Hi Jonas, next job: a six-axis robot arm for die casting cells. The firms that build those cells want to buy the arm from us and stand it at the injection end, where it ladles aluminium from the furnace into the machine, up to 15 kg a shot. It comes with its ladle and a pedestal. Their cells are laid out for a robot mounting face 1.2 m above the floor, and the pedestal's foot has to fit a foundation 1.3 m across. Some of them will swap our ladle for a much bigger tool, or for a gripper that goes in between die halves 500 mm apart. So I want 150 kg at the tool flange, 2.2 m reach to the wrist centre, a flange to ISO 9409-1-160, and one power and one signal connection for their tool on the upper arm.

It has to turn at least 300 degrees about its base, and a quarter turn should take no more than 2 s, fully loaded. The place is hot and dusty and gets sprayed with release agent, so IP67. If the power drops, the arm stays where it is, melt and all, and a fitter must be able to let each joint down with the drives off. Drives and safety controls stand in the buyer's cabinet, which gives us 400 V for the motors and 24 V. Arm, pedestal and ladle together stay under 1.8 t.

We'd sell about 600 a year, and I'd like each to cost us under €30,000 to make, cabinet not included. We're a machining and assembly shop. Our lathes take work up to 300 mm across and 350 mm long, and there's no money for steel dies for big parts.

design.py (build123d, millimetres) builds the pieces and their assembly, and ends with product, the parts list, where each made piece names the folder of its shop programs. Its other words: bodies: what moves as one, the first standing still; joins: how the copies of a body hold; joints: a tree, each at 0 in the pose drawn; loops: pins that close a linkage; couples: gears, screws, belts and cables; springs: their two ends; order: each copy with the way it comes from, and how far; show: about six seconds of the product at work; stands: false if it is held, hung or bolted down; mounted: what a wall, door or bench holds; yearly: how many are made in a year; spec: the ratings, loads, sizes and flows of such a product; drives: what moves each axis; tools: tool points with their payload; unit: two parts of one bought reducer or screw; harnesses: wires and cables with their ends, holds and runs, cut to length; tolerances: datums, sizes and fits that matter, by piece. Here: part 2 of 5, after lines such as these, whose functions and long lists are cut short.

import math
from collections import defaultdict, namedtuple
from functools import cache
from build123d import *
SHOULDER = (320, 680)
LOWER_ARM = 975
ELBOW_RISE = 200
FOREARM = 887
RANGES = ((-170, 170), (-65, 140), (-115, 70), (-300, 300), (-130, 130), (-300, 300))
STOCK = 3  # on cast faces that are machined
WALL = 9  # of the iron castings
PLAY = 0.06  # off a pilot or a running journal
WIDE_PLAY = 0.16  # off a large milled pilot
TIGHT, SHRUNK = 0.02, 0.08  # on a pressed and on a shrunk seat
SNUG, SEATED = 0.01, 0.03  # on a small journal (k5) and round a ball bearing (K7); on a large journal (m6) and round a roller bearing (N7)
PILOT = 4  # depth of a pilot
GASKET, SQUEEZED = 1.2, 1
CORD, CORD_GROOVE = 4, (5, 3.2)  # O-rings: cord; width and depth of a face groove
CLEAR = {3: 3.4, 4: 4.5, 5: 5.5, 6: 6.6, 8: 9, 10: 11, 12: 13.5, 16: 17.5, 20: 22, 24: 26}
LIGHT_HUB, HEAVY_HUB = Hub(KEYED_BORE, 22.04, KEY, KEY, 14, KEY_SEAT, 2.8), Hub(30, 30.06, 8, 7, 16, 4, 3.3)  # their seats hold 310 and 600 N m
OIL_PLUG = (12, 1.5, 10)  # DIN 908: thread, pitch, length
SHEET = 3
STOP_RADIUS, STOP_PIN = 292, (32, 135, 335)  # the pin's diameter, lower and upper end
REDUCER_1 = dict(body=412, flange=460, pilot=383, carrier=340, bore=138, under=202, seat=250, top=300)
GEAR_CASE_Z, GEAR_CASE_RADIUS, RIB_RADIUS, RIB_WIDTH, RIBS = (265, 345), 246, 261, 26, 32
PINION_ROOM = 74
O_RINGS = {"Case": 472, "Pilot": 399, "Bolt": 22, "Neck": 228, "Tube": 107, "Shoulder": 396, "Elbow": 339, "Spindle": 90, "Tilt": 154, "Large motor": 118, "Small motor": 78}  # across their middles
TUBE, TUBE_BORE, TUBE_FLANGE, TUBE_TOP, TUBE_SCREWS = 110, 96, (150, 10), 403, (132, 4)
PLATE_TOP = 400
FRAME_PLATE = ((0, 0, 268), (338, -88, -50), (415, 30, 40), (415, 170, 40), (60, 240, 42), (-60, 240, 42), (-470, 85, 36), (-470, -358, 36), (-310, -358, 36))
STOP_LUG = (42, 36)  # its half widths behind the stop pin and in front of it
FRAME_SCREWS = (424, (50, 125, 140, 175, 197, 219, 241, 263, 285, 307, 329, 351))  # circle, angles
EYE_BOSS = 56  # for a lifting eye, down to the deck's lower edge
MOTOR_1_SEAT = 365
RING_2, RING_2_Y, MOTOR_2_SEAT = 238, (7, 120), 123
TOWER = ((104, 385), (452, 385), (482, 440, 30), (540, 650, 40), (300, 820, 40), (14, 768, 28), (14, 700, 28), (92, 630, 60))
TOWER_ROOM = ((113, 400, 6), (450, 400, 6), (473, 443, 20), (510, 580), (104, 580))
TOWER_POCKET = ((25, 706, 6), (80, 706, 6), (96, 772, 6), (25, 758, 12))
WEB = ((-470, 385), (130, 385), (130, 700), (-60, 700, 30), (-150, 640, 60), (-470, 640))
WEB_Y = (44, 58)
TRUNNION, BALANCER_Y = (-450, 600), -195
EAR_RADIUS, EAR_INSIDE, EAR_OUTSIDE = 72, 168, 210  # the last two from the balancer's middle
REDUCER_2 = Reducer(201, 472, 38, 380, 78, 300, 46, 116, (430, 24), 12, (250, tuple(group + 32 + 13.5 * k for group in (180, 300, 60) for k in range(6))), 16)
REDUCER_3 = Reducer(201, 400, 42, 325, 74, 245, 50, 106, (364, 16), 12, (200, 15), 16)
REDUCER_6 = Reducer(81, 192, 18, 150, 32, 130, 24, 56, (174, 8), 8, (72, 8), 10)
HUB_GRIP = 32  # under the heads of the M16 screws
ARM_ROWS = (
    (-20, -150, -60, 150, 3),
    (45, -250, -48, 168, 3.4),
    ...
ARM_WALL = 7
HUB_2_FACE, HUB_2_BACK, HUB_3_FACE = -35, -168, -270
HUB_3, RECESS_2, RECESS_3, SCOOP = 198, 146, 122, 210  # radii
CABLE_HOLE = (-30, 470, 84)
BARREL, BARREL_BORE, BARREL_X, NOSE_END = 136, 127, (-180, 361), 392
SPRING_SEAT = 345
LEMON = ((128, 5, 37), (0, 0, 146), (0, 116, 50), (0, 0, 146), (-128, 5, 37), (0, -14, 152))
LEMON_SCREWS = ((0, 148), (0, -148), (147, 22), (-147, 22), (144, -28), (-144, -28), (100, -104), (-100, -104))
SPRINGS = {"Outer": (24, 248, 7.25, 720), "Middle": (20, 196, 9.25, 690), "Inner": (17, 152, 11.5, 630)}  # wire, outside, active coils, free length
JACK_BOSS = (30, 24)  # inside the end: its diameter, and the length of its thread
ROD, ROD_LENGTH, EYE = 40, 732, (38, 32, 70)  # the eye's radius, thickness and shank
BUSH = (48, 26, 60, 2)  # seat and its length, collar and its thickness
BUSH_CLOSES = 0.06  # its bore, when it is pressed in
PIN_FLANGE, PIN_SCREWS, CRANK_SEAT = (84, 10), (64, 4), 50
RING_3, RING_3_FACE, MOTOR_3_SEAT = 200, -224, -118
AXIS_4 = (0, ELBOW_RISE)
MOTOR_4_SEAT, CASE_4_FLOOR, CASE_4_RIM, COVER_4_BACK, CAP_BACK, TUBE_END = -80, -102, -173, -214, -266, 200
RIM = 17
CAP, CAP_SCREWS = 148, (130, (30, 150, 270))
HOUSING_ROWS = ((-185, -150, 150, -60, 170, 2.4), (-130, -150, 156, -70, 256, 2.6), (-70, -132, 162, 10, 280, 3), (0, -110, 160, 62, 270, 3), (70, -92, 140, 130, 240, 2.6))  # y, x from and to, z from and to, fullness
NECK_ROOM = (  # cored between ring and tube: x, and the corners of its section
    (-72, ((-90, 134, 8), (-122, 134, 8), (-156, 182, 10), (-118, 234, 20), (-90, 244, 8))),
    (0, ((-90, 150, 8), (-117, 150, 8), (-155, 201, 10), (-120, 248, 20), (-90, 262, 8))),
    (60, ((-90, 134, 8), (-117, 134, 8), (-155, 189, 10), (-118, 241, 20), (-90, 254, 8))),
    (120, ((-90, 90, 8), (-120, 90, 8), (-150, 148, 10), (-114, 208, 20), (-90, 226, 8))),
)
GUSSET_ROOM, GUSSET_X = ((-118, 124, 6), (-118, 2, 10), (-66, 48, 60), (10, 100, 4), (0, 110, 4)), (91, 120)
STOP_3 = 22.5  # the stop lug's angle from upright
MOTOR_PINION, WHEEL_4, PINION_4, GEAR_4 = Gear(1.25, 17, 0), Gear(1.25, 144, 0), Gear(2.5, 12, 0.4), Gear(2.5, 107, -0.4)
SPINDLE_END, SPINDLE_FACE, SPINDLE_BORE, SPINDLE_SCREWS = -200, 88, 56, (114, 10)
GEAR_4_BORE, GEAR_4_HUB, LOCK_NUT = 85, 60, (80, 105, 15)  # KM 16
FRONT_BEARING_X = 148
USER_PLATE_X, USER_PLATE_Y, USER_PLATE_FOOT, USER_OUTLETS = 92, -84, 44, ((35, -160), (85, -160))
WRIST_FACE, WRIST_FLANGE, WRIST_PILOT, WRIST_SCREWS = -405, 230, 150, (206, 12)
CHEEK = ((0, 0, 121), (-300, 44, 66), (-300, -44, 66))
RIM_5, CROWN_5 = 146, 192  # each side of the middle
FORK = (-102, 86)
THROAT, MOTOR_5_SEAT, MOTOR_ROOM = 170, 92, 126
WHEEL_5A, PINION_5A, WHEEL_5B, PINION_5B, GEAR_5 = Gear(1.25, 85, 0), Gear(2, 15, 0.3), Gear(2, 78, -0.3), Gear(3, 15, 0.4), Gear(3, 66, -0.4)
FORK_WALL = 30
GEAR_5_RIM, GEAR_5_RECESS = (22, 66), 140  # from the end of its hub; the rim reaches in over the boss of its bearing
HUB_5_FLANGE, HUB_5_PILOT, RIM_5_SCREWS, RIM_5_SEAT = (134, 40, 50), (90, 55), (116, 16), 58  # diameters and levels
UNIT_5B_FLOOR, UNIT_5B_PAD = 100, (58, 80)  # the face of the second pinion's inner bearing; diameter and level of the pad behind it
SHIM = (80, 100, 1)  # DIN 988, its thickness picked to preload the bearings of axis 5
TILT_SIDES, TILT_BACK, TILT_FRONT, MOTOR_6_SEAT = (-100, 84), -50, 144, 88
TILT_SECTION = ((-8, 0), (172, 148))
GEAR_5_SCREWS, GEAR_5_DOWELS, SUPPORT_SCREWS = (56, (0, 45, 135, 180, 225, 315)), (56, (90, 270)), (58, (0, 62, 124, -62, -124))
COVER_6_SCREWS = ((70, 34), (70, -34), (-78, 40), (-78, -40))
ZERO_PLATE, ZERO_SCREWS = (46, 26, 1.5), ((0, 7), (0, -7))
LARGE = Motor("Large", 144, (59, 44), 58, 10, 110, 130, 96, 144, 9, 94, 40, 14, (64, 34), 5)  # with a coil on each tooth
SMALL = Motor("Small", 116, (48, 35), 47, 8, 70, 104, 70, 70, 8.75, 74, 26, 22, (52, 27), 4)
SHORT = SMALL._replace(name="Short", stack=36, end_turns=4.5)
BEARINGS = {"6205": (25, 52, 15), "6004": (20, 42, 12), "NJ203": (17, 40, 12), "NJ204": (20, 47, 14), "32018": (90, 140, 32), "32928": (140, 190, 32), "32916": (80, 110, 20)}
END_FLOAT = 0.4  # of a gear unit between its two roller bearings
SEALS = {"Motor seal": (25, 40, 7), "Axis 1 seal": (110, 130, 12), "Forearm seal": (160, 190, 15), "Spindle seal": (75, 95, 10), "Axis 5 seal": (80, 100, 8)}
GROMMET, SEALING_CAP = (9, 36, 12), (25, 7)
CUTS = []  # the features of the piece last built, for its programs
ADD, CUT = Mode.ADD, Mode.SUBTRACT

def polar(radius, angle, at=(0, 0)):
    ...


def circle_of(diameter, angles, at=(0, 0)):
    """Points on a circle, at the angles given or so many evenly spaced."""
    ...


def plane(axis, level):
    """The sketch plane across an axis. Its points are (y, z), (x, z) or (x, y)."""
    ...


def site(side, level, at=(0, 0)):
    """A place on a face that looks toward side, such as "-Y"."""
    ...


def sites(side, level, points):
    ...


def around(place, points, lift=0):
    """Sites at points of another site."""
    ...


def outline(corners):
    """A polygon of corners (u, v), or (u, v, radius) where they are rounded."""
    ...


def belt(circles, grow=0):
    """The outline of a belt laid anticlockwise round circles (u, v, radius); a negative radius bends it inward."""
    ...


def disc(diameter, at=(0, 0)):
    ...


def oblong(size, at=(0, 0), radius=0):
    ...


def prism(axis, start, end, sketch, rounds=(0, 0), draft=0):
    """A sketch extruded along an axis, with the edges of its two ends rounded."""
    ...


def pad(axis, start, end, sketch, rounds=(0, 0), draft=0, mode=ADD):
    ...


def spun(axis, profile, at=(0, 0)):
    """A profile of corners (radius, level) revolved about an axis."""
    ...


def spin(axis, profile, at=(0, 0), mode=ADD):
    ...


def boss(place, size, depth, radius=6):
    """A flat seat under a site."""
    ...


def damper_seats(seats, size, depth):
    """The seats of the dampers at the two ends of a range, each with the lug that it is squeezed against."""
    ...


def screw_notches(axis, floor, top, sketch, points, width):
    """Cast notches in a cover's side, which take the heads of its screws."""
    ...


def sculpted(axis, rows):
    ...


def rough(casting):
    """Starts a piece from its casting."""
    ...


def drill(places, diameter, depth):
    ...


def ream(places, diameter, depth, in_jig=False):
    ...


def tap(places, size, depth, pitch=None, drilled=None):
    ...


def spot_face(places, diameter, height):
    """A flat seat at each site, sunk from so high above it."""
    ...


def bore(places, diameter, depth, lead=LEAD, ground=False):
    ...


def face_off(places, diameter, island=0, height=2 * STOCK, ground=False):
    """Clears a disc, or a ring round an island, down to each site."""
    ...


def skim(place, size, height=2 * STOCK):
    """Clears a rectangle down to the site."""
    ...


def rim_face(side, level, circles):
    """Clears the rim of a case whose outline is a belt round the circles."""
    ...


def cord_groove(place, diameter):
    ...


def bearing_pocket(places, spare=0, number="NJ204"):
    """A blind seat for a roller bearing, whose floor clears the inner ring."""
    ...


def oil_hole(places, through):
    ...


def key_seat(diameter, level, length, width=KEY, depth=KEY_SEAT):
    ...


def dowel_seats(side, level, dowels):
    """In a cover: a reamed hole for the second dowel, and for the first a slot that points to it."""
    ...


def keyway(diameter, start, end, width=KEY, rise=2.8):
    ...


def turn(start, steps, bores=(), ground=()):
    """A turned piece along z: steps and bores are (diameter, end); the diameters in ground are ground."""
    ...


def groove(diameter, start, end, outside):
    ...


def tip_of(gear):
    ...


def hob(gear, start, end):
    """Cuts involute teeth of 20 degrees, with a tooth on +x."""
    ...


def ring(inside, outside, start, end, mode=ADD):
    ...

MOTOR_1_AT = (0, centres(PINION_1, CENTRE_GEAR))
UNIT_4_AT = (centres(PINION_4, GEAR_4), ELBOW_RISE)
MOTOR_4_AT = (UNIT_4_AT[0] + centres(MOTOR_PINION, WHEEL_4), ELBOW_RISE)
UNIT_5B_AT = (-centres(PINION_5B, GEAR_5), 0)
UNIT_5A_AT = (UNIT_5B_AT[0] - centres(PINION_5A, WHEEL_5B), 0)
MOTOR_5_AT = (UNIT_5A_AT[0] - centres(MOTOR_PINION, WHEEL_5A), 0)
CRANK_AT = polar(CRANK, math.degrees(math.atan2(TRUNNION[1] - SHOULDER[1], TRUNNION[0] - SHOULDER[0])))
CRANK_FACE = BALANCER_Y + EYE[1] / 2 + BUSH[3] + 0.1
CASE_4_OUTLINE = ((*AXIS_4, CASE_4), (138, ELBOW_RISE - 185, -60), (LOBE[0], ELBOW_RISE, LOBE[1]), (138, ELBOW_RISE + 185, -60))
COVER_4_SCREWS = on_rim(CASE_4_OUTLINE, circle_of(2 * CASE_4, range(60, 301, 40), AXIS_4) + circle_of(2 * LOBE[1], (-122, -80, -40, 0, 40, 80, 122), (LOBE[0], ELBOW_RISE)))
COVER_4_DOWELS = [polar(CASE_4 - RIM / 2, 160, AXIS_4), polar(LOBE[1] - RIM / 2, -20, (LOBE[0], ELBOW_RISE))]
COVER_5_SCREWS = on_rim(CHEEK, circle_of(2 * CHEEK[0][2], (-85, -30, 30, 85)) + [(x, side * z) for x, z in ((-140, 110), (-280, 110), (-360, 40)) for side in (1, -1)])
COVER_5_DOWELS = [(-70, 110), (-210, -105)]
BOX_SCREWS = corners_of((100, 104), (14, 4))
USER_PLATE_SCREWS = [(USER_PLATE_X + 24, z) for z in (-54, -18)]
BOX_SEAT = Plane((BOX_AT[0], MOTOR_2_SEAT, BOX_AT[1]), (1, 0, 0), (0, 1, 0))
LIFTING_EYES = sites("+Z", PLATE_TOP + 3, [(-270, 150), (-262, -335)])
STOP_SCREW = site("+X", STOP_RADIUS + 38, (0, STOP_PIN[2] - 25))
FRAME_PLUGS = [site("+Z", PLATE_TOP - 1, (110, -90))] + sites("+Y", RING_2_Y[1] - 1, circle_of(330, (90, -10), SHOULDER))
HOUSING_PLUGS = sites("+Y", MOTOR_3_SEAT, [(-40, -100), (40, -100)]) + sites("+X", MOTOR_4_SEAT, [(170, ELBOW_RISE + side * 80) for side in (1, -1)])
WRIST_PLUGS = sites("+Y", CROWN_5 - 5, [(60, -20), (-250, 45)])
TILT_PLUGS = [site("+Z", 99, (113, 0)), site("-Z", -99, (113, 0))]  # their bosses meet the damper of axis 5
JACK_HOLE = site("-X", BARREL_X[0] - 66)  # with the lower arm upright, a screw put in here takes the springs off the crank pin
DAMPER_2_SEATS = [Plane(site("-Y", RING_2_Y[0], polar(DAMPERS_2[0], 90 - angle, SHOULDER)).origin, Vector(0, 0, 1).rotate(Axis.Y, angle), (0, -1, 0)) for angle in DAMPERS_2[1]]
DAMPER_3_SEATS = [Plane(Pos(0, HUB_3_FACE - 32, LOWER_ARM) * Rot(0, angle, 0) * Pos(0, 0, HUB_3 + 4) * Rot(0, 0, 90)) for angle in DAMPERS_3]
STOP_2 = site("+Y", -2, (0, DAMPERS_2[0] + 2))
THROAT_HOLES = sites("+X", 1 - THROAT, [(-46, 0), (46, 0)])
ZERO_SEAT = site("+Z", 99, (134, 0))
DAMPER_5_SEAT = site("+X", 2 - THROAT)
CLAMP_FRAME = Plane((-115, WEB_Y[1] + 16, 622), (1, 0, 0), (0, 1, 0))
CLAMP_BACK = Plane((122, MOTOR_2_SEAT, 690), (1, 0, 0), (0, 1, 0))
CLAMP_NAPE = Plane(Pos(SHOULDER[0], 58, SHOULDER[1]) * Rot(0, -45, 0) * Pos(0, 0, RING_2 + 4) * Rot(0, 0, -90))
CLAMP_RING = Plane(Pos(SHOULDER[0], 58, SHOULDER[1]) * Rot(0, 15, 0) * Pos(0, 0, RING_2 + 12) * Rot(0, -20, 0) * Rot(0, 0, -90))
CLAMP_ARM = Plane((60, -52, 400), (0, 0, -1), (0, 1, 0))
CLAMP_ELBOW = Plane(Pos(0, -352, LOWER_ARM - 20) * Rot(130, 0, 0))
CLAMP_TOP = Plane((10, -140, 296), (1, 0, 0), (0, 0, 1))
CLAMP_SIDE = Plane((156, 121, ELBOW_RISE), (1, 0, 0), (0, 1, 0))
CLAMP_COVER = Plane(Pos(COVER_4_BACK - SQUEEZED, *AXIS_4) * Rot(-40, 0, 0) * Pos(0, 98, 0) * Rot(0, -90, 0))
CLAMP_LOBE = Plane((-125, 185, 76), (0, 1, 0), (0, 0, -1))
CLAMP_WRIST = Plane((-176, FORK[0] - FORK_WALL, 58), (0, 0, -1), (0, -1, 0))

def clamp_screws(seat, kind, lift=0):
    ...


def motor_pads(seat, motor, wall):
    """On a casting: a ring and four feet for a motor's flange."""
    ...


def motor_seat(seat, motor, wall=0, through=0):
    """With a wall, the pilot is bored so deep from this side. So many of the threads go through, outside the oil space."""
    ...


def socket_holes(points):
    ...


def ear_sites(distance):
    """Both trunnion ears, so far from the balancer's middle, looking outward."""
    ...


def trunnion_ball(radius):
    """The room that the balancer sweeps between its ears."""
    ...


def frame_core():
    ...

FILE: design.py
@cache
def frame_casting():
    under, (near, far) = GEAR_CASE_Z[1], RING_2_Y
    left, right = BALANCER_Y + EAR_INSIDE, BALANCER_Y - EAR_INSIDE
    pillar = outline([(-502, 380), (-320, 380), (TRUNNION[0] + 56, TRUNNION[1] + 66, 40), (TRUNNION[0] - 62, TRUNNION[1] + 66, 50)])
    with BuildPart() as frame:
        pad("Z", under + 2, PLATE_TOP, belt(FRAME_PLATE), (0, 12), draft=1.5)
        pad("Z", under - STOCK, under + 10, disc(2 * GEAR_CASE_RADIUS))
        pad("Z", under - PILOT - STOCK, under, disc(REDUCER_1["pilot"] + 2 * STOCK))
        pad("Y", near + 3, far - 4, outline(TOWER), (0, 8))
        pad("Z", 600, 860, oblong((118, 80), (30, far), 8), mode=CUT)  # room over motor 1
        spin("Y", [(0, near - STOCK), (RING_2, near - STOCK), (RING_2 - 2, far, 36), (0, far)], SHOULDER)
        pad("Y", far, near + 24, outline(TOWER_POCKET), (0, 4), mode=CUT)
        pad("Y", *WEB_Y, outline(WEB), (5, 5))
        pad("Y", WEB_Y[0] - 1, WEB_Y[1] + 1, oblong((370, 184), (-95, PLATE_TOP + 92), 50), mode=CUT)
        # The cradle of the balancer
        pad("Y", 40, 62, pillar, (3, 3))
        pad("Y", left, 66, disc(2 * EAR_RADIUS, TRUNNION), (8, 8))
        pad("Y", right - 26, right - 2, pillar, (6, 6))
        pad("Y", BALANCER_Y - EAR_OUTSIDE - STOCK, right, disc(2 * EAR_RADIUS, TRUNNION), (14, 6))
        pad("X", -486, -466, outline([(-120, 392), (112, 392), (108, 470, 30), (54, 530), (30, 530), (20, 402, 100), (-120, 398)]))
        pad("X", -486, -466, outline([(right - 9, 392), (right + 72, 392), (right - 9, 490)]))
        add(trunnion_ball(190) & prism("Z", under, 480, disc(1400)), mode=CUT)
        # Cored rooms
        add(frame_core(), mode=CUT)
        add(prism("Y", near + 3 + WALL, far - 4 - WALL, outline(TOWER_ROOM)) - prism("Y", 0, far, disc(2 * RING_2 + 1, SHOULDER)), mode=CUT)
        pad("Z", under, PLATE_TOP + 9, oblong((100, 50), (376, 58), 20), mode=CUT)
        spin("Y", reducer_room(REDUCER_2, near, [(RING_2 - WALL - 1, near + 35, 5), (RING_2 - WALL - 2, far - WALL, 27), (0, far - WALL)]), SHOULDER, mode=CUT)
        pad("Z", under, PLATE_TOP + 1, disc(TUBE + 6), mode=CUT)
        pad("Z", MOTOR_1_SEAT - STOCK, PLATE_TOP + 1, oblong((LARGE.side + 8, LARGE.side + 8), MOTOR_1_AT, 14), mode=CUT)
        # Lugs and seats
        pad("Y", -343, -275, outline([(-480, 394), (-456, 265, 24), (-390, 265, 30), (-350, 394)]), (8, 8))
        pad("Y", -350, -270, disc(48, (-420, 312)), mode=CUT)  # for the lifting sling
        pad("Z", STOP_PIN[2] - 60, PLATE_TOP - 2, outline([(STOP_RADIUS - 26, -STOP_LUG[0], 12), (STOP_RADIUS + 38, -STOP_LUG[1], 6), (STOP_RADIUS + 38, STOP_LUG[1], 6), (STOP_RADIUS - 26, STOP_LUG[0], 12)]), (4, 0))
        damper_seats(DAMPER_2_SEATS, (50, 46), 30)
        for seat in around(BOX_SEAT, BOX_SCREWS, STOCK) + FRAME_PLUGS:
            extrude(seat * disc(24), 24, dir=-seat.z_dir)
        for seat in LIFTING_EYES:
            extrude(seat * disc(44), EYE_BOSS, dir=(0, 0, -1))
        boss(CLAMP_FRAME, (56, 36), 20)
        boss(CLAMP_BACK, (56, 36), 20)
        boss(CLAMP_NAPE, (56, 36), 20)
        boss(CLAMP_RING, (56, 36), 26)
        motor_pads(site("+Z", MOTOR_1_SEAT, MOTOR_1_AT), LARGE, 6)
        motor_pads(site("+Y", MOTOR_2_SEAT, SHOULDER), LARGE, 27)
        pad("Z", under - 20, PLATE_TOP, disc(PINION_ROOM - 2 * STOCK, MOTOR_1_AT), mode=CUT)
        pad("Y", near, far + 9, disc(LARGE.pilot - 2 * STOCK, SHOULDER), mode=CUT)
        pad("Y", -420, 130, disc(ROD - 2 * STOCK, TRUNNION), mode=CUT)
        pad("Y", BALANCER_Y + EAR_OUTSIDE + STOCK, 130, disc(2 * EAR_RADIUS - 26, TRUNNION), (5, 0), mode=CUT)
    return frame.part


def reducer_room(reducer, seat, behind):
    """The cored room round a reducer: stock at its pilot, and clear of it from there on."""
    radius = reducer.body / 2
    return [(0, seat - 9), (radius - STOCK, seat - 9), (radius - STOCK, seat + 14), (radius + 8, seat + 20), (radius + 8, seat + 35), *behind]


def make_frame():
    under = GEAR_CASE_Z[1]
    ring_face = site("-Y", RING_2_Y[0], SHOULDER)
    with BuildPart() as frame:
        rough(frame_casting())
        face_off(site("-Z", under - PILOT), REDUCER_1["pilot"] + 16)
        face_off(site("-Z", under), 2 * GEAR_CASE_RADIUS + 6, REDUCER_1["pilot"] - WIDE_PLAY)
        bore(site("-Z", PLATE_TOP - 24), *SEALS["Axis 1 seal"][1:])
        spot_face(site("-Z", STOP_PIN[2], (STOP_RADIUS, 0)), STOP_PIN[0], 61)
        drill(sites("-Z", under, circle_of(*FRAME_SCREWS)), CLEAR[16], PLATE_TOP - under + 1)
        spot_face(sites("+Z", under + HUB_GRIP, circle_of(*FRAME_SCREWS)), 28, 26)
        motor_seat(site("+Z", MOTOR_1_SEAT, MOTOR_1_AT), LARGE, PILOT + 1, 2)
        bore(site("+Z", MOTOR_1_SEAT - PILOT - 1, MOTOR_1_AT), PINION_ROOM, 23, lead=0)
        drill(site("+Z", MOTOR_1_SEAT - STOCK, (30, MOTOR_1_AT[1] + 70)), 6, 16)  # drains the motor's pocket
        spot_face(FRAME_PLUGS, 22, 3)
        oil_hole(FRAME_PLUGS, 25)
        face_off(ring_face, 2 * RING_2 + 6)
        bore(ring_face, REDUCER_2.body, 20)
        cord_groove(ring_face, O_RINGS["Shoulder"])
        tap(around(ring_face, circle_of(*REDUCER_2.case_screws)), REDUCER_2.screw, 24)
        tap(DAMPER_2_SEATS, 8, 14)
        motor_seat(site("+Y", MOTOR_2_SEAT, SHOULDER), LARGE, 28)
        spot_face(around(BOX_SEAT, BOX_SCREWS), 26, 2 * STOCK)
        tap(around(BOX_SEAT, BOX_SCREWS), 6, 13)
        for ear in ear_sites(EAR_OUTSIDE):
            face_off(ear, PIN_FLANGE[0] + 6)
            bore(ear, ROD, EAR_OUTSIDE - EAR_INSIDE + 1)
            tap(around(ear, circle_of(*PIN_SCREWS)), 8, 17)
        tap(STOP_SCREW, 8, 25)
        tap(LIFTING_EYES, 20, 42, drilled=EYE_BOSS + 1)
        tap([hole for seat in (CLAMP_FRAME, CLAMP_BACK, CLAMP_NAPE, CLAMP_RING) for hole in clamp_screws(seat, "Trunk clamp")], 6, 11)
    return frame.part


# ================================================================ Balancer
@cache
def balancer_casting():
    rear, front = BARREL_X
    with BuildPart() as housing:
        spin("X", [(0, rear), (BARREL, rear), (BARREL, front, 24), (44, front, 14), (40, NOSE_END + STOCK), (0, NOSE_END + STOCK)])
        add(prism("X", rear - STOCK, 200, belt(LEMON)) & spun("X", [(0, rear - 9), (175, rear - 9), (175, 30), (BARREL - 6, 190), (0, 190)]))
        pad("Y", BUSH[3] - EAR_INSIDE - STOCK, EAR_INSIDE - BUSH[3] + STOCK, disc(80), (4, 4))
        spin("X", [(0, rear - 9), (BARREL_BORE, rear - 9), (BARREL_BORE, SPRING_SEAT, 4), (ROD / 2 + 1, SPRING_SEAT), (ROD / 2 + 1, NOSE_END + 9), (0, NOSE_END + 9)], mode=CUT)
        pad("Y", -EAR_OUTSIDE, EAR_OUTSIDE, disc(24), mode=CUT)  # core prints, which also let it breathe
    return housing.part


def balancer_trunnions():
    return [site("+Y", EAR_INSIDE - BUSH[3] - 0.2), site("-Y", BUSH[3] + 0.2 - EAR_INSIDE)]


def make_balancer_housing():
    with BuildPart() as housing:
        rough(balancer_casting())
        face_off(site("-X", BARREL_X[0]), 344)
        tap(sites("-X", BARREL_X[0], LEMON_SCREWS), 8, 16)
        face_off([site("+X", NOSE_END), *balancer_trunnions()], 90)
        bore(site("+X", NOSE_END), BUSH[0], BUSH[1] + 1)
        bore(balancer_trunnions(), BUSH[0], BUSH[1] + 1)
    return housing.part


@cache
def balancer_end_casting():
    rear = BARREL_X[0]
    with BuildPart() as end:
        pad("X", rear + STOCK, rear - 20, belt(LEMON), (0, 7), draft=2)
        spin("X", [(0, rear - 10), (92, rear - 10), (88, rear - 29, 5), (52, rear - 29, 6), (47, rear - 66, 14), (0, rear - 66)])
        spin("X", [(0, rear + 9), (122, rear + 9), (118, rear - 9, 4), (78, rear - 9, 4), (74, rear - 18, 4), (40, rear - 18, 8), (35, rear - 56, 6), (0, rear - 56)], mode=CUT)
        pad("X", rear - 58, rear - 66 + JACK_BOSS[1], disc(JACK_BOSS[0]), (0, 3), draft=3)
    return end.part


def make_balancer_end():
    rear = BARREL_X[0]
    with BuildPart() as end:
        rough(balancer_end_casting())
        drill(sites("+X", rear, LEMON_SCREWS), CLEAR[8], 21)
        spot_face(sites("-X", rear - 12, LEMON_SCREWS), 15, 9)
        face_off(site("+X", rear), 344)
        tap(JACK_HOLE, OIL_PLUG[0], JACK_BOSS[1] + 4, OIL_PLUG[1])
    return end.part


def make_piston():
    with BuildPart() as piston:
        turn(-20, [(2 * BARREL_BORE - 4, 0), (SPRINGS["Inner"][1] - 2 * SPRINGS["Inner"][0] - 1, 10)], [(CLEAR[20], 10)])
    return piston.part


def make_piston_rod():
    with BuildPart() as rod:
        pad("Z", 0, ROD_LENGTH, disc(ROD))
        tap([site("-Z", 0), site("+Z", ROD_LENGTH)], 20, 44)
    return rod.part


def make_rod_eye():
    radius, thickness, shank = EYE
    with BuildPart() as eye:
        rough(rod_eye_casting())
        face_off([site("+Z", thickness / 2, (-16, 0)), site("-Z", -thickness / 2, (-16, 0))], 132)
        bore(site("+Z", thickness / 2), BUSH[0], thickness + 0.5)
        face_off(site("-X", -shank), 70)
        tap(site("-X", -shank), 20, 32)
    return eye.part


@cache
def rod_eye_casting():
    radius, thickness, shank = EYE
    shape = belt([(0, 0, radius), (3 - shank, 18, 6), (3 - shank, -18, 6)])
    with BuildPart() as eye:
        pad("Z", -thickness / 2 - STOCK, thickness / 2 + STOCK, shape, draft=1.5)
    return eye.part


def make_bush():
    seat, length, collar, thickness = BUSH
    with BuildPart() as bush:
        turn(-length, [(seat + SHRUNK, 0), (collar, thickness)], [(ROD + PLAY + BUSH_CLOSES, thickness)])
    return bush.part


def make_trunnion_pin():
    flange, thickness = PIN_FLANGE
    with BuildPart() as pin:
        turn(EAR_INSIDE - EAR_OUTSIDE - BUSH[1], [(ROD - 0.03, 0), (flange, thickness)])
        drill(sites("+Z", thickness, circle_of(*PIN_SCREWS)), CLEAR[8], thickness + 1)
    return pin.part


CRANK_GRIP = EYE[1] + BUSH[3] + 0.4


def make_crank_pin():
    with BuildPart() as pin:
        turn(-CRANK_SEAT, [(ROD - 0.03, CRANK_GRIP), (BUSH[2], CRANK_GRIP + 7.6)], [(CLEAR[12], CRANK_GRIP + 7.6)])
    return pin.part

def coil(wire, outside):
    with BuildPart() as spring:
        ring(outside - 2 * wire, outside, 0, SPRING_SEAT - PISTON_X)
    return spring.part


def make_outer_spring():
    return coil(*SPRINGS["Outer"][:2])


def make_middle_spring():
    return coil(*SPRINGS["Middle"][:2])


def make_inner_spring():
    return coil(*SPRINGS["Inner"][:2])


# ================================================================ Lower arm
ELBOW = (0, LOWER_ARM)
HUB_2_FLOOR, HUB_3_FLOOR = HUB_2_FACE - PILOT - HUB_GRIP, HUB_3_FACE - PILOT - HUB_GRIP


def rod_sweep(grow):
    """The room that the balancer's rod sweeps, over the range of axis 2."""
    return belt([(*polar(84, 41, CRANK_AT), -30), (*polar(420, 112, CRANK_AT), 28), (-500, -400, 28), (*polar(520, -29, CRANK_AT), 28)], grow)


def arm_skin(depth=0):
    """The arm's outside, or the surface so deep under it."""
    rows = []
    for k, (z, *sides, fullness) in enumerate(ARM_ROWS):
        below, above = ARM_ROWS[max(k - 1, 0)], ARM_ROWS[min(k + 1, len(ARM_ROWS) - 1)]
        outer, inner, half = (side + sense * depth * math.hypot(1, (above[n] - below[n]) / (above[0] - below[0])) for n, side, sense in zip((1, 2, 3), sides, (1, -1, -1)))
        rows.append((z, -half, half, outer, inner, fullness))
    return sculpted("Z", rows)


@cache
def lower_arm_core():
    wall = ARM_WALL
    with BuildPart() as core:
        add(arm_skin(wall) & prism("Z", 110, LOWER_ARM + 110, disc(1200)))
        spin("Y", [(100, HUB_3_FACE), (HUB_3 - wall - 1, HUB_3_FACE), (HUB_3 - wall - 3, -328, 32), (126, -372), (100, -372)], ELBOW)
        spin("Y", [(100, HUB_2_FACE - WALL), (RING_2 - wall, HUB_2_FACE - WALL, 8), (RING_2 - wall - 3, HUB_2_BACK + wall, 48), (100, HUB_2_BACK + wall)])
        pad("Y", 0, -500, disc(2 * (RECESS_2 + wall)), mode=CUT)
        pad("Y", HUB_2_BACK + wall + 2, -500, rod_sweep(wall), mode=CUT)
        pad("Y", 0, -500, disc(2 * (RECESS_3 + wall), ELBOW), mode=CUT)
        pad("Y", 0, HUB_3_FACE - 11, disc(2 * (SCOOP + wall), ELBOW), mode=CUT)
    return core.part


@cache
def lower_arm_casting():
    with BuildPart() as arm:
        add(arm_skin())
        pad("Y", 0, HUB_3_FACE - 2, disc(2 * SCOOP, ELBOW), (0, 6), mode=CUT)
        pad("Y", HUB_2_BACK + 2, -500, rod_sweep(0), mode=CUT)
        spin("Y", [(0, HUB_2_FACE + STOCK), (RING_2, HUB_2_FACE + STOCK), (RING_2 - 3, HUB_2_BACK, 55), (0, HUB_2_BACK)])
        spin("Y", [(0, HUB_3_FACE + STOCK), (HUB_3, HUB_3_FACE + STOCK), (HUB_3 - 2, -332, 40), (130, -380), (0, -380)], ELBOW)
        boss(STOP_2.offset(STOCK), (70, 48), 80, 10)  # meets the dampers of axis 2
        boss(CLAMP_ARM, (70, 40), 50)
        add(lower_arm_core(), mode=CUT)
        damper_seats(DAMPER_3_SEATS, (54, 46), 22)
        spin("Y", [(0, HUB_2_FLOOR - 2), (RECESS_2 - 1, HUB_2_FLOOR - 2, 5), (RECESS_2 + 1, -340), (0, -340)], mode=CUT)
        pad("Y", HUB_3_FLOOR - 2, -500, disc(2 * RECESS_3, ELBOW), (5, 0), mode=CUT)
        pad("Y", HUB_2_FLOOR + 5, CRANK_FACE - STOCK, disc(78, CRANK_AT), (0, 4))
        add(Solid.extrude(CLAMP_ELBOW * oblong((70, 40), radius=6), (0, 62, 0)))
        # Cable ways and core prints
        pad("Y", -20, -200, disc(CABLE_HOLE[2], CABLE_HOLE[:2]), mode=CUT)
        pad("Z", LOWER_ARM - 160, LOWER_ARM - 100, oblong((80, 76), (0, -356), 26), mode=CUT)
        pad("Z", -180, -130, oblong((80, 44), (0, -114), 20), mode=CUT)
        pad("Y", 0, -100, disc(130), mode=CUT)
        pad("Y", 0, HUB_2_FLOOR + 14, disc(204), (0, 5), mode=CUT)
        pad("Y", -250, HUB_3_FLOOR + 14, disc(160, ELBOW), (0, 5), mode=CUT)
        pad("Y", -250, -330, oblong((80, 44), (0, LOWER_ARM + 30), 20), mode=CUT)
    return arm.part


def make_lower_arm():
    with BuildPart() as arm:
        rough(lower_arm_casting())
        for reducer, face, radius, at in ((REDUCER_2, HUB_2_FACE, RING_2, (0, 0)), (REDUCER_3, HUB_3_FACE, HUB_3, ELBOW)):
            screws = circle_of(*reducer.carrier_screws, at)
            face_off(site("+Y", face, at), 2 * radius + 6)
            bore(site("+Y", face, at), reducer.carrier, PILOT)
            drill(sites("+Y", face - PILOT, screws), CLEAR[16], HUB_GRIP + 8)
            spot_face(sites("-Y", face - PILOT - HUB_GRIP, screws), 26, 4)
        face_off(STOP_2, 90)
        face_off(site("-Y", CRANK_FACE, CRANK_AT), 84)
        bore(site("-Y", CRANK_FACE, CRANK_AT), ROD, CRANK_SEAT)
        tap(site("-Y", CRANK_FACE + CRANK_SEAT, CRANK_AT), 12, 22)
        tap(DAMPER_3_SEATS, 8, 14)
        tap(clamp_screws(CLAMP_ARM, "Trunk clamp") + clamp_screws(CLAMP_ELBOW, "Trunk clamp"), 6, 11)
    return arm.part


# ================================================================ Arm housing and axis 4
RING_3_PROFILE = [(0, RING_3_FACE - STOCK), (RING_3, RING_3_FACE - STOCK), (RING_3 - 2, -160, 36), (150, MOTOR_3_SEAT - STOCK, 30), (0, MOTOR_3_SEAT - STOCK)]
REAR_SHOULDER = CASE_4_FLOOR + BEARINGS["32018"][2]
REAR_WALL = REAR_SHOULDER - 5  # its front, cored back round the bearing's hub


@cache
def arm_housing_casting():
    wall_face = MOTOR_4_SEAT - STOCK
    floor = wall_face - WALL
    with BuildPart() as housing:
        spin("Y", RING_3_PROFILE)
        add(sculpted("Y", HOUSING_ROWS))
        spin("X", [(0, -95), (142, -95), (120, -55, 40), (113, TUBE_END + STOCK, 6), (0, TUBE_END + STOCK)], AXIS_4)
        pad("X", CASE_4_RIM - STOCK, wall_face, belt(CASE_4_OUTLINE), (0, 14))
        lug = outline([(-160, 150), (-160, 246, 20), (-322, 238, 10), (-322, 207, 4), (-218, 207), (-218, 150)])
        add(prism("X", -22, 22, lug, (3, 3)).rotate(Axis.Y, STOP_3))  # meets the dampers of axis 3
        boss(CLAMP_TOP, (56, 36), 90)
        boss(CLAMP_SIDE, (56, 36), 20)
        pad("Y", MOTOR_3_SEAT - STOCK, 200, oblong((LARGE.side + 14, 300), (0, LARGE.side / 2 + 7 - 150), 14), mode=CUT)
        boss(site("+Y", USER_PLATE_Y, (USER_PLATE_X + 21, -36)), (50, 68), 44)
        # Cored rooms
        pad("X", REAR_SHOULDER + 12, FRONT_BEARING_X - 28, oblong((122, 92), (-51, 134), 14), (8, 8), mode=CUT)
        add(Solid.make_loft([(plane("X", x) * outline(corners)).outer_wire() for x, corners in NECK_ROOM]), mode=CUT)
        pad("X", *GUSSET_X, outline(GUSSET_ROOM), (3, 3), mode=CUT)
        spin("Y", reducer_room(REDUCER_3, RING_3_FACE, [(RING_3 - WALL - 1, RING_3_FACE + 35, 4), (RING_3 - WALL - 2, -164, 27), (147, MOTOR_3_SEAT - STOCK - WALL, 21), (0, MOTOR_3_SEAT - STOCK - WALL)]), mode=CUT)
        pad("X", CASE_4_RIM - 9, floor - 9, belt(CASE_4_OUTLINE, -RIM), mode=CUT)
        add(prism("X", CASE_4_RIM + 18, floor, belt(CASE_4_OUTLINE, -WALL), (4, 5)), mode=CUT)
        tube = [(0, -120), (67, -120), (67, REAR_SHOULDER - STOCK), (62, REAR_SHOULDER - STOCK), (62, REAR_SHOULDER + 9), (83, REAR_SHOULDER + 9, 5), (86, REAR_WALL, 6), (111, REAR_WALL, 10), (106, FRONT_BEARING_X - 22, 12), (87, FRONT_BEARING_X - 12)]
        pad("X", CASE_4_FLOOR - STOCK, floor + 1, disc(164, AXIS_4))
        spin("X", tube + [(87, FRONT_BEARING_X + STOCK), (92, FRONT_BEARING_X + STOCK), (92, TUBE_END + 9), (0, TUBE_END + 9)], AXIS_4, mode=CUT)
        # The wall between the two oil spaces, and the seats
        add((spun("Y", RING_3_PROFILE) & prism("X", CASE_4_RIM + 9, wall_face, belt(CASE_4_OUTLINE, -1))) - prism("Y", RING_3_FACE, RING_3_FACE + REDUCER_3.sunk + 3, disc(REDUCER_3.body + 6)))
        pad("X", CASE_4_FLOOR - STOCK, wall_face + 4, disc(62, UNIT_4_AT), (0, 3))
        boss(CLAMP_LOBE, (48, 34), 18)
        for seat, motor, wall in ((site("+Y", MOTOR_3_SEAT), LARGE, 27), (site("+X", MOTOR_4_SEAT, MOTOR_4_AT), SMALL, 21)):
            motor_pads(seat, motor, wall)
            extrude(seat.offset(STOCK) * disc(motor.pilot - 2 * STOCK), wall + STOCK, dir=-seat.z_dir, mode=CUT)
        for seat in HOUSING_PLUGS:
            extrude(seat.offset(2) * disc(21), 18, dir=-seat.z_dir)
    return housing.part


def make_arm_housing():
    ring_face = site("-Y", RING_3_FACE)
    with BuildPart() as housing:
        rough(arm_housing_casting())
        face_off(ring_face, 2 * RING_3 + 6)
        bore(ring_face, REDUCER_3.body, 20)
        cord_groove(ring_face, O_RINGS["Elbow"])
        tap(around(ring_face, circle_of(*REDUCER_3.case_screws)), REDUCER_3.screw, 24)
        motor_seat(site("+Y", MOTOR_3_SEAT), LARGE, 28)
        motor_seat(site("+X", MOTOR_4_SEAT, MOTOR_4_AT), SMALL, 22)
        spot_face(HOUSING_PLUGS, 22, 3)
        oil_hole(HOUSING_PLUGS, 18)
        face_off(site("+X", TUBE_END, AXIS_4), 240)
        bore(site("+X", TUBE_END, AXIS_4), BEARINGS["32928"][1] - SEATED, TUBE_END - FRONT_BEARING_X)
        rim_face("-X", CASE_4_RIM, CASE_4_OUTLINE)
        face_off(site("-X", CASE_4_FLOOR, AXIS_4), 170)
        bore(site("-X", CASE_4_FLOOR, AXIS_4), BEARINGS["32018"][1] - SEATED, BEARINGS["32018"][2])
        face_off(site("-X", CASE_4_FLOOR, UNIT_4_AT), 68)
        bearing_pocket([site("-X", CASE_4_FLOOR, UNIT_4_AT)])
        tap(sites("-X", CASE_4_RIM, COVER_4_SCREWS), 6, 12)
        ream(sites("-X", CASE_4_RIM, COVER_4_DOWELS), 6, 10)
        tap(sites("+Y", USER_PLATE_Y, USER_PLATE_SCREWS), 6, 15)
        tap(clamp_screws(CLAMP_LOBE, "Branch clamp"), 6, 10)
        tap(clamp_screws(CLAMP_TOP, "Trunk clamp") + clamp_screws(CLAMP_SIDE, "Trunk clamp"), 6, 11)
    return housing.part


@cache
def axis_4_cover_casting():
    with BuildPart() as cover:
        pad("X", CASE_4_RIM + STOCK, COVER_4_BACK, belt(CASE_4_OUTLINE), (0, 28), draft=3)
        pad("X", CASE_4_RIM + STOCK, COVER_4_BACK + 14, belt(CASE_4_OUTLINE, -RIM - 1), (0, 16), draft=3, mode=CUT)
        pad("X", COVER_4_BACK + 10, CASE_4_RIM + STOCK, disc(66, UNIT_4_AT), draft=3)
        pad("X", COVER_4_BACK + 10, CASE_4_RIM - 13, disc(146, AXIS_4), draft=3)
        pad("X", CASE_4_RIM - 13, COVER_4_BACK + 7, disc(78, AXIS_4), (0, 3), draft=3, mode=CUT)
        screw_notches("X", CASE_4_RIM - 12, COVER_4_BACK, belt(CASE_4_OUTLINE), COVER_4_SCREWS, 13)
    return cover.part


def make_axis_4_cover():
    seal = SEALS["Spindle seal"]
    with BuildPart() as cover:
        rough(axis_4_cover_casting())
        skim(site("+X", CASE_4_RIM, (88, ELBOW_RISE)), (520, 344))
        bearing_pocket([site("+X", CASE_4_RIM, UNIT_4_AT)], 2 + END_FLOAT, "NJ203")
        bore(site("+X", CASE_4_RIM - 13, AXIS_4), seal[1], seal[2] + 2)
        bore(site("-X", COVER_4_BACK, AXIS_4), seal[0] + 8, 17, lead=3)
        drill(sites("+X", CASE_4_RIM, COVER_4_SCREWS), CLEAR[6], 12)
        dowel_seats("+X", CASE_4_RIM, COVER_4_DOWELS)
        spot_face(sites("-X", CASE_4_RIM - 10, COVER_4_SCREWS), 12, 2)
        tap(sites("-X", COVER_4_BACK, circle_of(*CAP_SCREWS, AXIS_4)), 6, 12)
        tap(clamp_screws(CLAMP_COVER, "Branch clamp", -SQUEEZED), 6, 9.6, drilled=11.2)
    return cover.part


@cache
def cable_cap_casting():
    with BuildPart() as cap:
        spin("X", [(0, COVER_4_BACK + STOCK), (CAP / 2 + 2, COVER_4_BACK + STOCK), (CAP / 2 - 4, CAP_BACK, 18), (0, CAP_BACK)], AXIS_4)
        spin("X", [(0, COVER_4_BACK + 9), (55, COVER_4_BACK + 9), (52, CAP_BACK + 6, 10), (0, CAP_BACK + 6)], AXIS_4, mode=CUT)
        mouth = outline([(COVER_4_BACK + 9, -16), (COVER_4_BACK + 9, 16), (COVER_4_BACK - 34, 14, 12), (COVER_4_BACK - 34, -14, 12)])
        add(Pos(0, *AXIS_4) * Rot(-40, 0, 0) * prism("Y", 30, CAP, mouth), mode=CUT)
        screw_notches("X", COVER_4_BACK - 12, CAP_BACK, disc(CAP, AXIS_4), circle_of(*CAP_SCREWS, AXIS_4), 13)
    return cap.part


def make_cable_cap():
    screws = circle_of(*CAP_SCREWS, AXIS_4)
    with BuildPart() as cap:
        rough(cable_cap_casting())
        face_off(site("+X", COVER_4_BACK, AXIS_4), CAP + 14)
        drill(sites("+X", COVER_4_BACK, screws), CLEAR[6], 12)
        spot_face(sites("-X", COVER_4_BACK - 10, screws), 12, 2)
    return cap.part


SPINDLE_KEY = (22, 50, 9, 14)  # DIN 6885: width, length, depth of seat, height


def make_spindle():
    nut_face = CASE_4_FLOOR - GEAR_4_HUB
    with BuildPart() as spindle:
        steps = [(SEALS["Spindle seal"][0], nut_face - 17), (LOCK_NUT[0], nut_face + 6), (GEAR_4_BORE - 0.03, CASE_4_FLOOR + 2), (BEARINGS["32018"][0], SPINDLE_FACE - 16), (136, SPINDLE_FACE), (80 - PLAY, SPINDLE_FACE + PILOT)]
        turn(SPINDLE_END, steps, [(SPINDLE_BORE, SPINDLE_FACE + PILOT)])
        groove(LOCK_NUT[0] - 3, nut_face + 1, nut_face + 6, LOCK_NUT[0])
        CUTS.append(dict(kind="thread", d=LOCK_NUT[0], pitch=2, start=nut_face - 17, end=nut_face + 1))
        key_seat(GEAR_4_BORE, CASE_4_FLOOR - 26, SPINDLE_KEY[1], SPINDLE_KEY[0], SPINDLE_KEY[2])
        drill(sites("+Z", SPINDLE_FACE, circle_of(*SPINDLE_SCREWS)), CLEAR[10], 17)
    return spindle.part


def make_axis_4_gear():
    with BuildPart() as gear:
        turn(0, [(106, 27), (tip_of(GEAR_4), GEAR_4_HUB)], [(GEAR_4_BORE, GEAR_4_HUB)], ground=[GEAR_4_BORE])
        keyway(GEAR_4_BORE, 0, GEAR_4_HUB, SPINDLE_KEY[0], 5.4)
        hob(GEAR_4, 27, GEAR_4_HUB)
    return gear.part


# The gear units stand on z = 0 at the seat of their motor.
def wheel(gear, start, end, hub=LIGHT_HUB):
    with BuildPart() as part:
        turn(start, [(tip_of(gear), end)], [(hub.bore, end)], ground=[hub.bore])
        keyway(hub.bore, start, end, hub.key, hub.rise)
        hob(gear, start, end)
    return part.part


def pinion_shaft(gear, start, steps, teeth, wheel_seat, hub=LIGHT_HUB, in_cover="NJ203"):
    """The next wheel goes in over the bearing at the cover's end: its teeth pass the rib of an NJ 203."""
    (journal, width), (top, height) = ((BEARINGS[number][0] + SNUG, BEARINGS[number][2]) for number in ("NJ204", in_cover))
    with BuildPart() as shaft:
        turn(start - width + 0.5, [(journal, start), *steps, (top, steps[-1][1] + height - 0.5)], ground=[journal, top, hub.seat])
        key_seat(hub.bore, sum(wheel_seat) / 2, hub.length, hub.key, hub.depth)
        hob(gear, *teeth)
    return shaft.part


FIRST_WHEEL, SECOND_WHEEL = (27, 45), (57, 75)
UNIT_5B_SHOULDER = UNIT_5B_FLOOR - MOTOR_5_SEAT


def make_axis_4_wheel():
    return wheel(WHEEL_4, *FIRST_WHEEL)


def make_axis_4_pinion():
    return pinion_shaft(PINION_4, 22, [(LIGHT_HUB.seat, 45), (tip_of(PINION_4), 84), (25, 96)], (45, 84), FIRST_WHEEL)


def make_first_wheel():
    return wheel(WHEEL_5A, *FIRST_WHEEL)


def make_first_pinion():
    return pinion_shaft(PINION_5A, 24, [(LIGHT_HUB.seat, 45), (26, 55), (tip_of(PINION_5A), 75), (25, 78)], (55, 75), FIRST_WHEEL)


def make_second_wheel():
    return wheel(WHEEL_5B, *SECOND_WHEEL, HEAVY_HUB)


def make_second_pinion():
    teeth = (UNIT_5B_SHOULDER + 1.5, SECOND_WHEEL[0])
    return pinion_shaft(PINION_5B, UNIT_5B_SHOULDER, [(25, teeth[0]), (tip_of(PINION_5B), teeth[1]), (HEAVY_HUB.seat, 76), (25, 78)], teeth, SECOND_WHEEL, HEAVY_HUB, "NJ204")


FOREARM_END = FOREARM + WRIST_FACE


@cache
def forearm_casting():
    """Along x from axis 3."""
    rear, front, shoulder = SPINDLE_FACE - STOCK, FOREARM_END + STOCK, FRONT_BEARING_X + BEARINGS["32928"][2] - STOCK
    outside = [(73, rear), (73, shoulder), (83, shoulder), (83, TUBE_END + 1), (97, TUBE_END + 1), (91, FOREARM_END - 20, 3), (WRIST_FLANGE / 2, FOREARM_END - 20, 3), (WRIST_FLANGE / 2, front)]
    inside = [(72, front), (72, front - 26), (82, front - 44, 20), (86, TUBE_END + 36, 20), (58, TUBE_END - 4, 20), (58, rear + 44, 8), (34, rear + 30, 6), (34, rear)]
    with BuildPart() as forearm:
        spin("X", outside + inside)
    return forearm.part


def make_forearm():
    seat, _, width = BEARINGS["32928"]
    shoulder = FRONT_BEARING_X + width
    with BuildPart() as forearm:
        rough(forearm_casting())
        face_off(site("+X", FOREARM_END), WRIST_FLANGE + 10)
        bore(site("+X", FOREARM_END), WRIST_PILOT, PILOT + 1)
        drill(sites("+X", FOREARM_END, circle_of(*WRIST_SCREWS)), CLEAR[10], 21)
        face_off(site("-X", SPINDLE_FACE), 156)
        face_off(site("-X", FRONT_BEARING_X - 2), seat + 44, seat - 2, FRONT_BEARING_X - SPINDLE_FACE)
        face_off(site("-X", shoulder), seat + 44, seat + SEATED, width + 2, ground=True)
        face_off(site("-X", TUBE_END + 3), seat + 64, SEALS["Forearm seal"][0], TUBE_END + 3 - shoulder, ground=True)
        bore(site("-X", SPINDLE_FACE), 80, PILOT + 1)
        cord_groove(site("-X", SPINDLE_FACE), O_RINGS["Spindle"])
        tap(sites("-X", SPINDLE_FACE, circle_of(*SPINDLE_SCREWS)), 10, 22)
    return forearm.part


def make_user_plate():
    """Lies in its flat's frame: x across the robot, y up, and the foot is bent up at its inner end."""
    foot = USER_PLATE_Y
    section = outline([(foot, USER_PLATE_FOOT), (foot, 0, 2 * SHEET), (118, 0), (118, SHEET), (foot + SHEET, SHEET, SHEET), (foot + SHEET, USER_PLATE_FOOT)])
    with BuildPart() as plate:
        pad("Y", -230, 30, section)
        pad("Z", -1, 50, outline(user_plate_outline(foot - 1)), mode=Mode.INTERSECT)
        for x, z in USER_PLATE_SCREWS:
            pad("X", foot - 1, foot + 9, disc(CLEAR[6], (z, x - USER_PLATE_X)), mode=CUT)
        for hole in socket_holes(USER_OUTLETS):
            pad("Z", 0, SHEET, hole, mode=CUT)
    return plate.part


def user_plate_outline(end):
    return [(end, -4), (end, -68), (0, -68, 8), (0, -208, 6), (116, -208, 6), (116, -60, 6), (40, -4, 6)]


# ================================================================ Wrist
@cache
def wrist_casting():
    side, (right, left) = RIM_5 + STOCK, FORK
    neck = [(WRIST_FACE + 12, -110, 110, -108, 108, 2), (WRIST_FACE + 45, -126, 126, -108, 108, 2.5), (-300, -140, 140, -116, 116, 3.2), (-220, -140, 140, -121, 121, 3.2), (-140, -138, 138, -112, 112, 3.2)]
    with BuildPart() as wrist:
        pad("Y", -side, side, belt(CHEEK))
        add(sculpted("X", neck))
        spin("X", [(0, WRIST_FACE - PILOT - STOCK), (78, WRIST_FACE - PILOT - STOCK), (78, WRIST_FACE - STOCK), (WRIST_FLANGE / 2, WRIST_FACE - STOCK), (WRIST_FLANGE / 2, WRIST_FACE + 30, 8), (0, WRIST_FACE + 30)])
        # The fork, and the room that the axis 6 unit sweeps
        pad("Y", right, left, disc(2 * THROAT), mode=CUT)
        reach = RANGES[4][1] + 2
        fan = outline([(0, 0), polar(400, -reach), (400, -400), (400, 400), polar(400, reach)])
        add(prism("Y", right, 103, fan) - prism("Y", -110, 110, disc(2 * CHEEK[0][2] - 4)), mode=CUT)
        add([prism("X", CHEEK[0][2] - 1, 320, disc(2 * 104)).rotate(Axis.Y, sense * reach) for sense in (1, -1)], mode=CUT)
        # Cored rooms
        swept = [prism("X", CHEEK[0][2] - 9, 330, disc(2 * 111)).rotate(Axis.Y, sense * reach) for sense in (1, -1)]
        for sense, floor in ((1, MOTOR_5_SEAT + STOCK + 7), (-1, right - 8)):
            pad("Y", sense * (RIM_5 - 24), sense * (side + 1), belt(CHEEK, -RIM), mode=CUT)
            add(prism("Y", floor, sense * (RIM_5 - 17), belt(CHEEK, -WALL), (4, 4)) - swept, mode=CUT)
        pad("Y", right - FORK_WALL - 1, MOTOR_5_SEAT + STOCK, oblong((MOTOR_ROOM, MOTOR_ROOM), MOTOR_5_AT, 14), mode=CUT)
        room = prism("Y", right - 12, MOTOR_5_SEAT + 2, belt(CHEEK, -WALL), (0, 4)) & prism("X", WRIST_FACE, -140, disc(600))
        add(room - prism("Y", -side, side, disc(2 * (THROAT + WALL))) - swept, mode=CUT)
        pad("X", WRIST_FACE + 25, -300, disc(186), (6, 0), mode=CUT)
        pad("X", WRIST_FACE - 20, WRIST_FACE + 50, disc(130), mode=CUT)
        pad("Y", UNIT_5B_FLOOR - 1, left + FORK_WALL, disc(tip_of(GEAR_5) + 8), (2, 0), mode=CUT)
        # Seats
        for at, diameter, face in (((0, 0), 130, left + FORK_WALL), (UNIT_5A_AT, 60, left + FORK_WALL), (UNIT_5B_AT, 60, UNIT_5B_FLOOR)):
            pad("Y", left + 11, face + STOCK, disc(diameter, at))
        pad("Y", left + 1, UNIT_5B_PAD[1], disc(UNIT_5B_PAD[0], UNIT_5B_AT), (0, 3))
        pad("Y", right - 2, right - FORK_WALL, disc(130))
        boss(CLAMP_WRIST, (46, 34), 24)
        boss(DAMPER_5_SEAT, (56, 44), 22)
        pad("X", -354, -180, oblong((10, 10), (-125, 72), 3))  # the harness is tied to this bar
        motor_pads(site("-Y", MOTOR_5_SEAT, MOTOR_5_AT), SMALL, 21)
        pad("Y", 0, side, disc(SMALL.pilot - 2 * STOCK, MOTOR_5_AT), mode=CUT)
        pad("Y", -side, side, disc(SEALS["Axis 5 seal"][1] - 2 * STOCK), mode=CUT)
    return wrist.part

def make_wrist_housing():
    right, left = FORK
    floor = left + FORK_WALL
    seats = [site("+Y", floor, UNIT_5A_AT), site("+Y", UNIT_5B_FLOOR, UNIT_5B_AT)]
    with BuildPart() as wrist:
        rough(wrist_casting())
        face_off(site("+Y", floor), 140)
        face_off(seats, 66)
        bearing_pocket(seats)
        for side, rim, wall in (("+Y", RIM_5, floor), ("-Y", -RIM_5, right - FORK_WALL)):
            skim(site(side, rim, (-122, 0)), (510, 264))
            bore(site(side, wall), BEARINGS["32916"][1] - SEATED, BEARINGS["32916"][2] - 1)
            bore(site(side, wall).offset(1 - BEARINGS["32916"][2]), SEALS["Axis 5 seal"][1], 12)
            tap(sites(side, rim, COVER_5_SCREWS), 6, 12)
        ream(sites("+Y", RIM_5, COVER_5_DOWELS), 6, 10)
        motor_seat(site("-Y", MOTOR_5_SEAT, MOTOR_5_AT), SMALL, 22)
        face_off(site("-X", WRIST_FACE - PILOT), WRIST_PILOT + 16)
        face_off(site("-X", WRIST_FACE), WRIST_FLANGE + 10, WRIST_PILOT - WIDE_PLAY)
        tap(sites("-X", WRIST_FACE, circle_of(*WRIST_SCREWS)), 10, 18)
        tap(DAMPER_5_SEAT, 8, 14)
        drill(THROAT_HOLES, SEALING_CAP[0], WALL + 4)
        tap(clamp_screws(CLAMP_WRIST, "Lead clamp"), 6, 11)
    return wrist.part


@cache
def wrist_cover_casting(with_bosses):
    with BuildPart() as cover:
        pad("Y", RIM_5 - STOCK, CROWN_5, belt(CHEEK), (0, 36), draft=4)
        pad("Y", RIM_5 - STOCK, CROWN_5 - 6, belt(CHEEK, -RIM - 1), (0, 22), draft=4, mode=CUT)
        screw_notches("Y", RIM_5 + 12, CROWN_5, belt(CHEEK), COVER_5_SCREWS, 13)
        if with_bosses:
            for at in (UNIT_5A_AT, UNIT_5B_AT):
                pad("Y", CROWN_5 - 4, MOTOR_5_SEAT + 77 - STOCK, disc(64, at), draft=4)
            for seat in WRIST_PLUGS:
                pad("Y", CROWN_5 - 4, CROWN_5 - 20, disc(36, (seat.origin.X, seat.origin.Z)), draft=4)
    return cover.part


def wrist_cover_rim():
    skim(site("-Y", RIM_5, (-122, 0)), (510, 264))
    drill(sites("-Y", RIM_5, COVER_5_SCREWS), CLEAR[6], 12)
    spot_face(sites("+Y", RIM_5 + 10, COVER_5_SCREWS), 12, 2)


def make_gear_cover():
    seats = sites("-Y", MOTOR_5_SEAT + 77, [UNIT_5A_AT, UNIT_5B_AT])
    with BuildPart() as cover:
        rough(wrist_cover_casting(True))
        wrist_cover_rim()
        face_off(seats, 68, height=STOCK + 1)
        bearing_pocket(seats[:1], END_FLOAT, "NJ203")
        bearing_pocket(seats[1:], END_FLOAT)
        dowel_seats("-Y", RIM_5, COVER_5_DOWELS)
        spot_face(WRIST_PLUGS, 22, 6)
        oil_hole(WRIST_PLUGS, 18)
    return cover.part


def make_cable_cover():
    with BuildPart() as cover:
        rough(wrist_cover_casting(False))
        wrist_cover_rim()
    return cover.part


HUB_5 = PILOT + 2 + FORK_WALL + 1  # from the tilt housing to the outer face of each bearing


def make_axis_5_hub():
    (flange, back, face), (pilot, end) = HUB_5_FLANGE, HUB_5_PILOT
    with BuildPart() as hub:
        turn(0, [(BEARINGS["32916"][0], HUB_5), (90, back), (flange, face), (pilot - PLAY, end)])
        drill(sites("+Z", end, circle_of(*GEAR_5_SCREWS)), CLEAR[10], end)
        ream(sites("+Z", end, circle_of(*GEAR_5_DOWELS)), 12, end)  # through, to be finished with the tilt housing's
        tap(sites("+Z", face, circle_of(*RIM_5_SCREWS)), 8, face - back + 3, drilled=face - back + 4)
    return hub.part


def make_axis_5_gear():
    """A cup on the flange of its hub, along the same z."""
    (near, far), face, screws = GEAR_5_RIM, HUB_5_FLANGE[2], sites("+Z", RIM_5_SEAT, circle_of(*RIM_5_SCREWS))
    with BuildPart() as gear:
        turn(near, [(tip_of(GEAR_5), far)], [(GEAR_5_RECESS, face), (HUB_5_PILOT[0], far)], ground=[HUB_5_PILOT[0]])
        spot_face(screws, 15, far - RIM_5_SEAT)
        drill(screws, CLEAR[8], RIM_5_SEAT - face)
        hob(GEAR_5, near, far)
    return gear.part


def make_support_shaft():
    screws = circle_of(*SUPPORT_SCREWS)
    with BuildPart() as shaft:
        turn(0, [(BEARINGS["32916"][0], HUB_5 + SHIM[2]), (90, HUB_5 + 6)], [(GROMMET[1], HUB_5 + 6)])
        spot_face(sites("+Z", 34, screws), 15, 9)
        drill(sites("+Z", 34, screws), CLEAR[8], 34)
    return shaft.part


@cache
def tilt_casting():
    at, size = TILT_SECTION
    back, front = TILT_BACK - STOCK, TILT_FRONT + STOCK
    with BuildPart() as tilt:
        pad("X", back, 112, oblong(size, at, 26), (0, 20))
        spin("X", [(0, 50), (70, 50), (83, 88, 30), (83, 122, 2), (98, 123, 4), (98, front), (0, front)])
        pad("Y", TILT_SIDES[0] - STOCK, TILT_SIDES[1] + STOCK, disc(96))
        boss(ZERO_SEAT, (18, 28), 8, 3)
        for seat in TILT_PLUGS:
            boss(seat, (40, 32), 22, 6)
        pad("X", back - 1, MOTOR_6_SEAT + STOCK, oblong((MOTOR_ROOM, MOTOR_ROOM), radius=14), mode=CUT)
        pad("X", back - 1, 16, oblong((40, 26), (-67, 0), 8), mode=CUT)  # the cable's way from the support shaft
        pad("X", 44, MOTOR_6_SEAT + STOCK, oblong((150, 92), (-9, 0), 12), (6, 0), mode=CUT)
        motor_pads(site("-X", MOTOR_6_SEAT), SHORT, 6)
        pad("X", 0, front, disc(40), mode=CUT)
        pad("X", TILT_FRONT - REDUCER_6.sunk - 2, front + 1, disc(REDUCER_6.body - 2 * STOCK), mode=CUT)
    return tilt.part


def make_tilt_housing():
    right, left = site("-Y", TILT_SIDES[0]), site("+Y", TILT_SIDES[1])
    front = site("+X", TILT_FRONT)
    with BuildPart() as tilt:
        rough(tilt_casting())
        face_off(front, 206)
        bore(front, REDUCER_6.body + 2 * CORD_GROOVE[0], CORD_GROOVE[1], lead=0)
        bore(front.offset(-CORD_GROOVE[1]), REDUCER_6.body, REDUCER_6.sunk + 5 - CORD_GROOVE[1])
        tap(around(front, circle_of(*REDUCER_6.case_screws)), REDUCER_6.screw, 14)
        skim(site("-X", TILT_BACK, TILT_SECTION[0]), (190, 166))
        motor_seat(site("-X", MOTOR_6_SEAT), SHORT)
        bore(front.offset(-REDUCER_6.sunk - 5), SHORT.pilot, 23)
        tap(sites("-X", TILT_BACK, COVER_6_SCREWS), 5, 11)
        face_off([right, left], 102)
        bore([right, left], BEARINGS["32916"][0], PILOT)
        spot_face(right.offset(-18), 30, 14)
        tap(around(left, circle_of(*GEAR_5_SCREWS), -PILOT), 10, 21)
        ream(around(left, circle_of(*GEAR_5_DOWELS), -PILOT), 12, 12)
        tap(around(right, circle_of(*SUPPORT_SCREWS), -PILOT), 8, 18)
        oil_hole(TILT_PLUGS, 31)
        tap(around(ZERO_SEAT, ZERO_SCREWS), 4, 8)
    return tilt.part
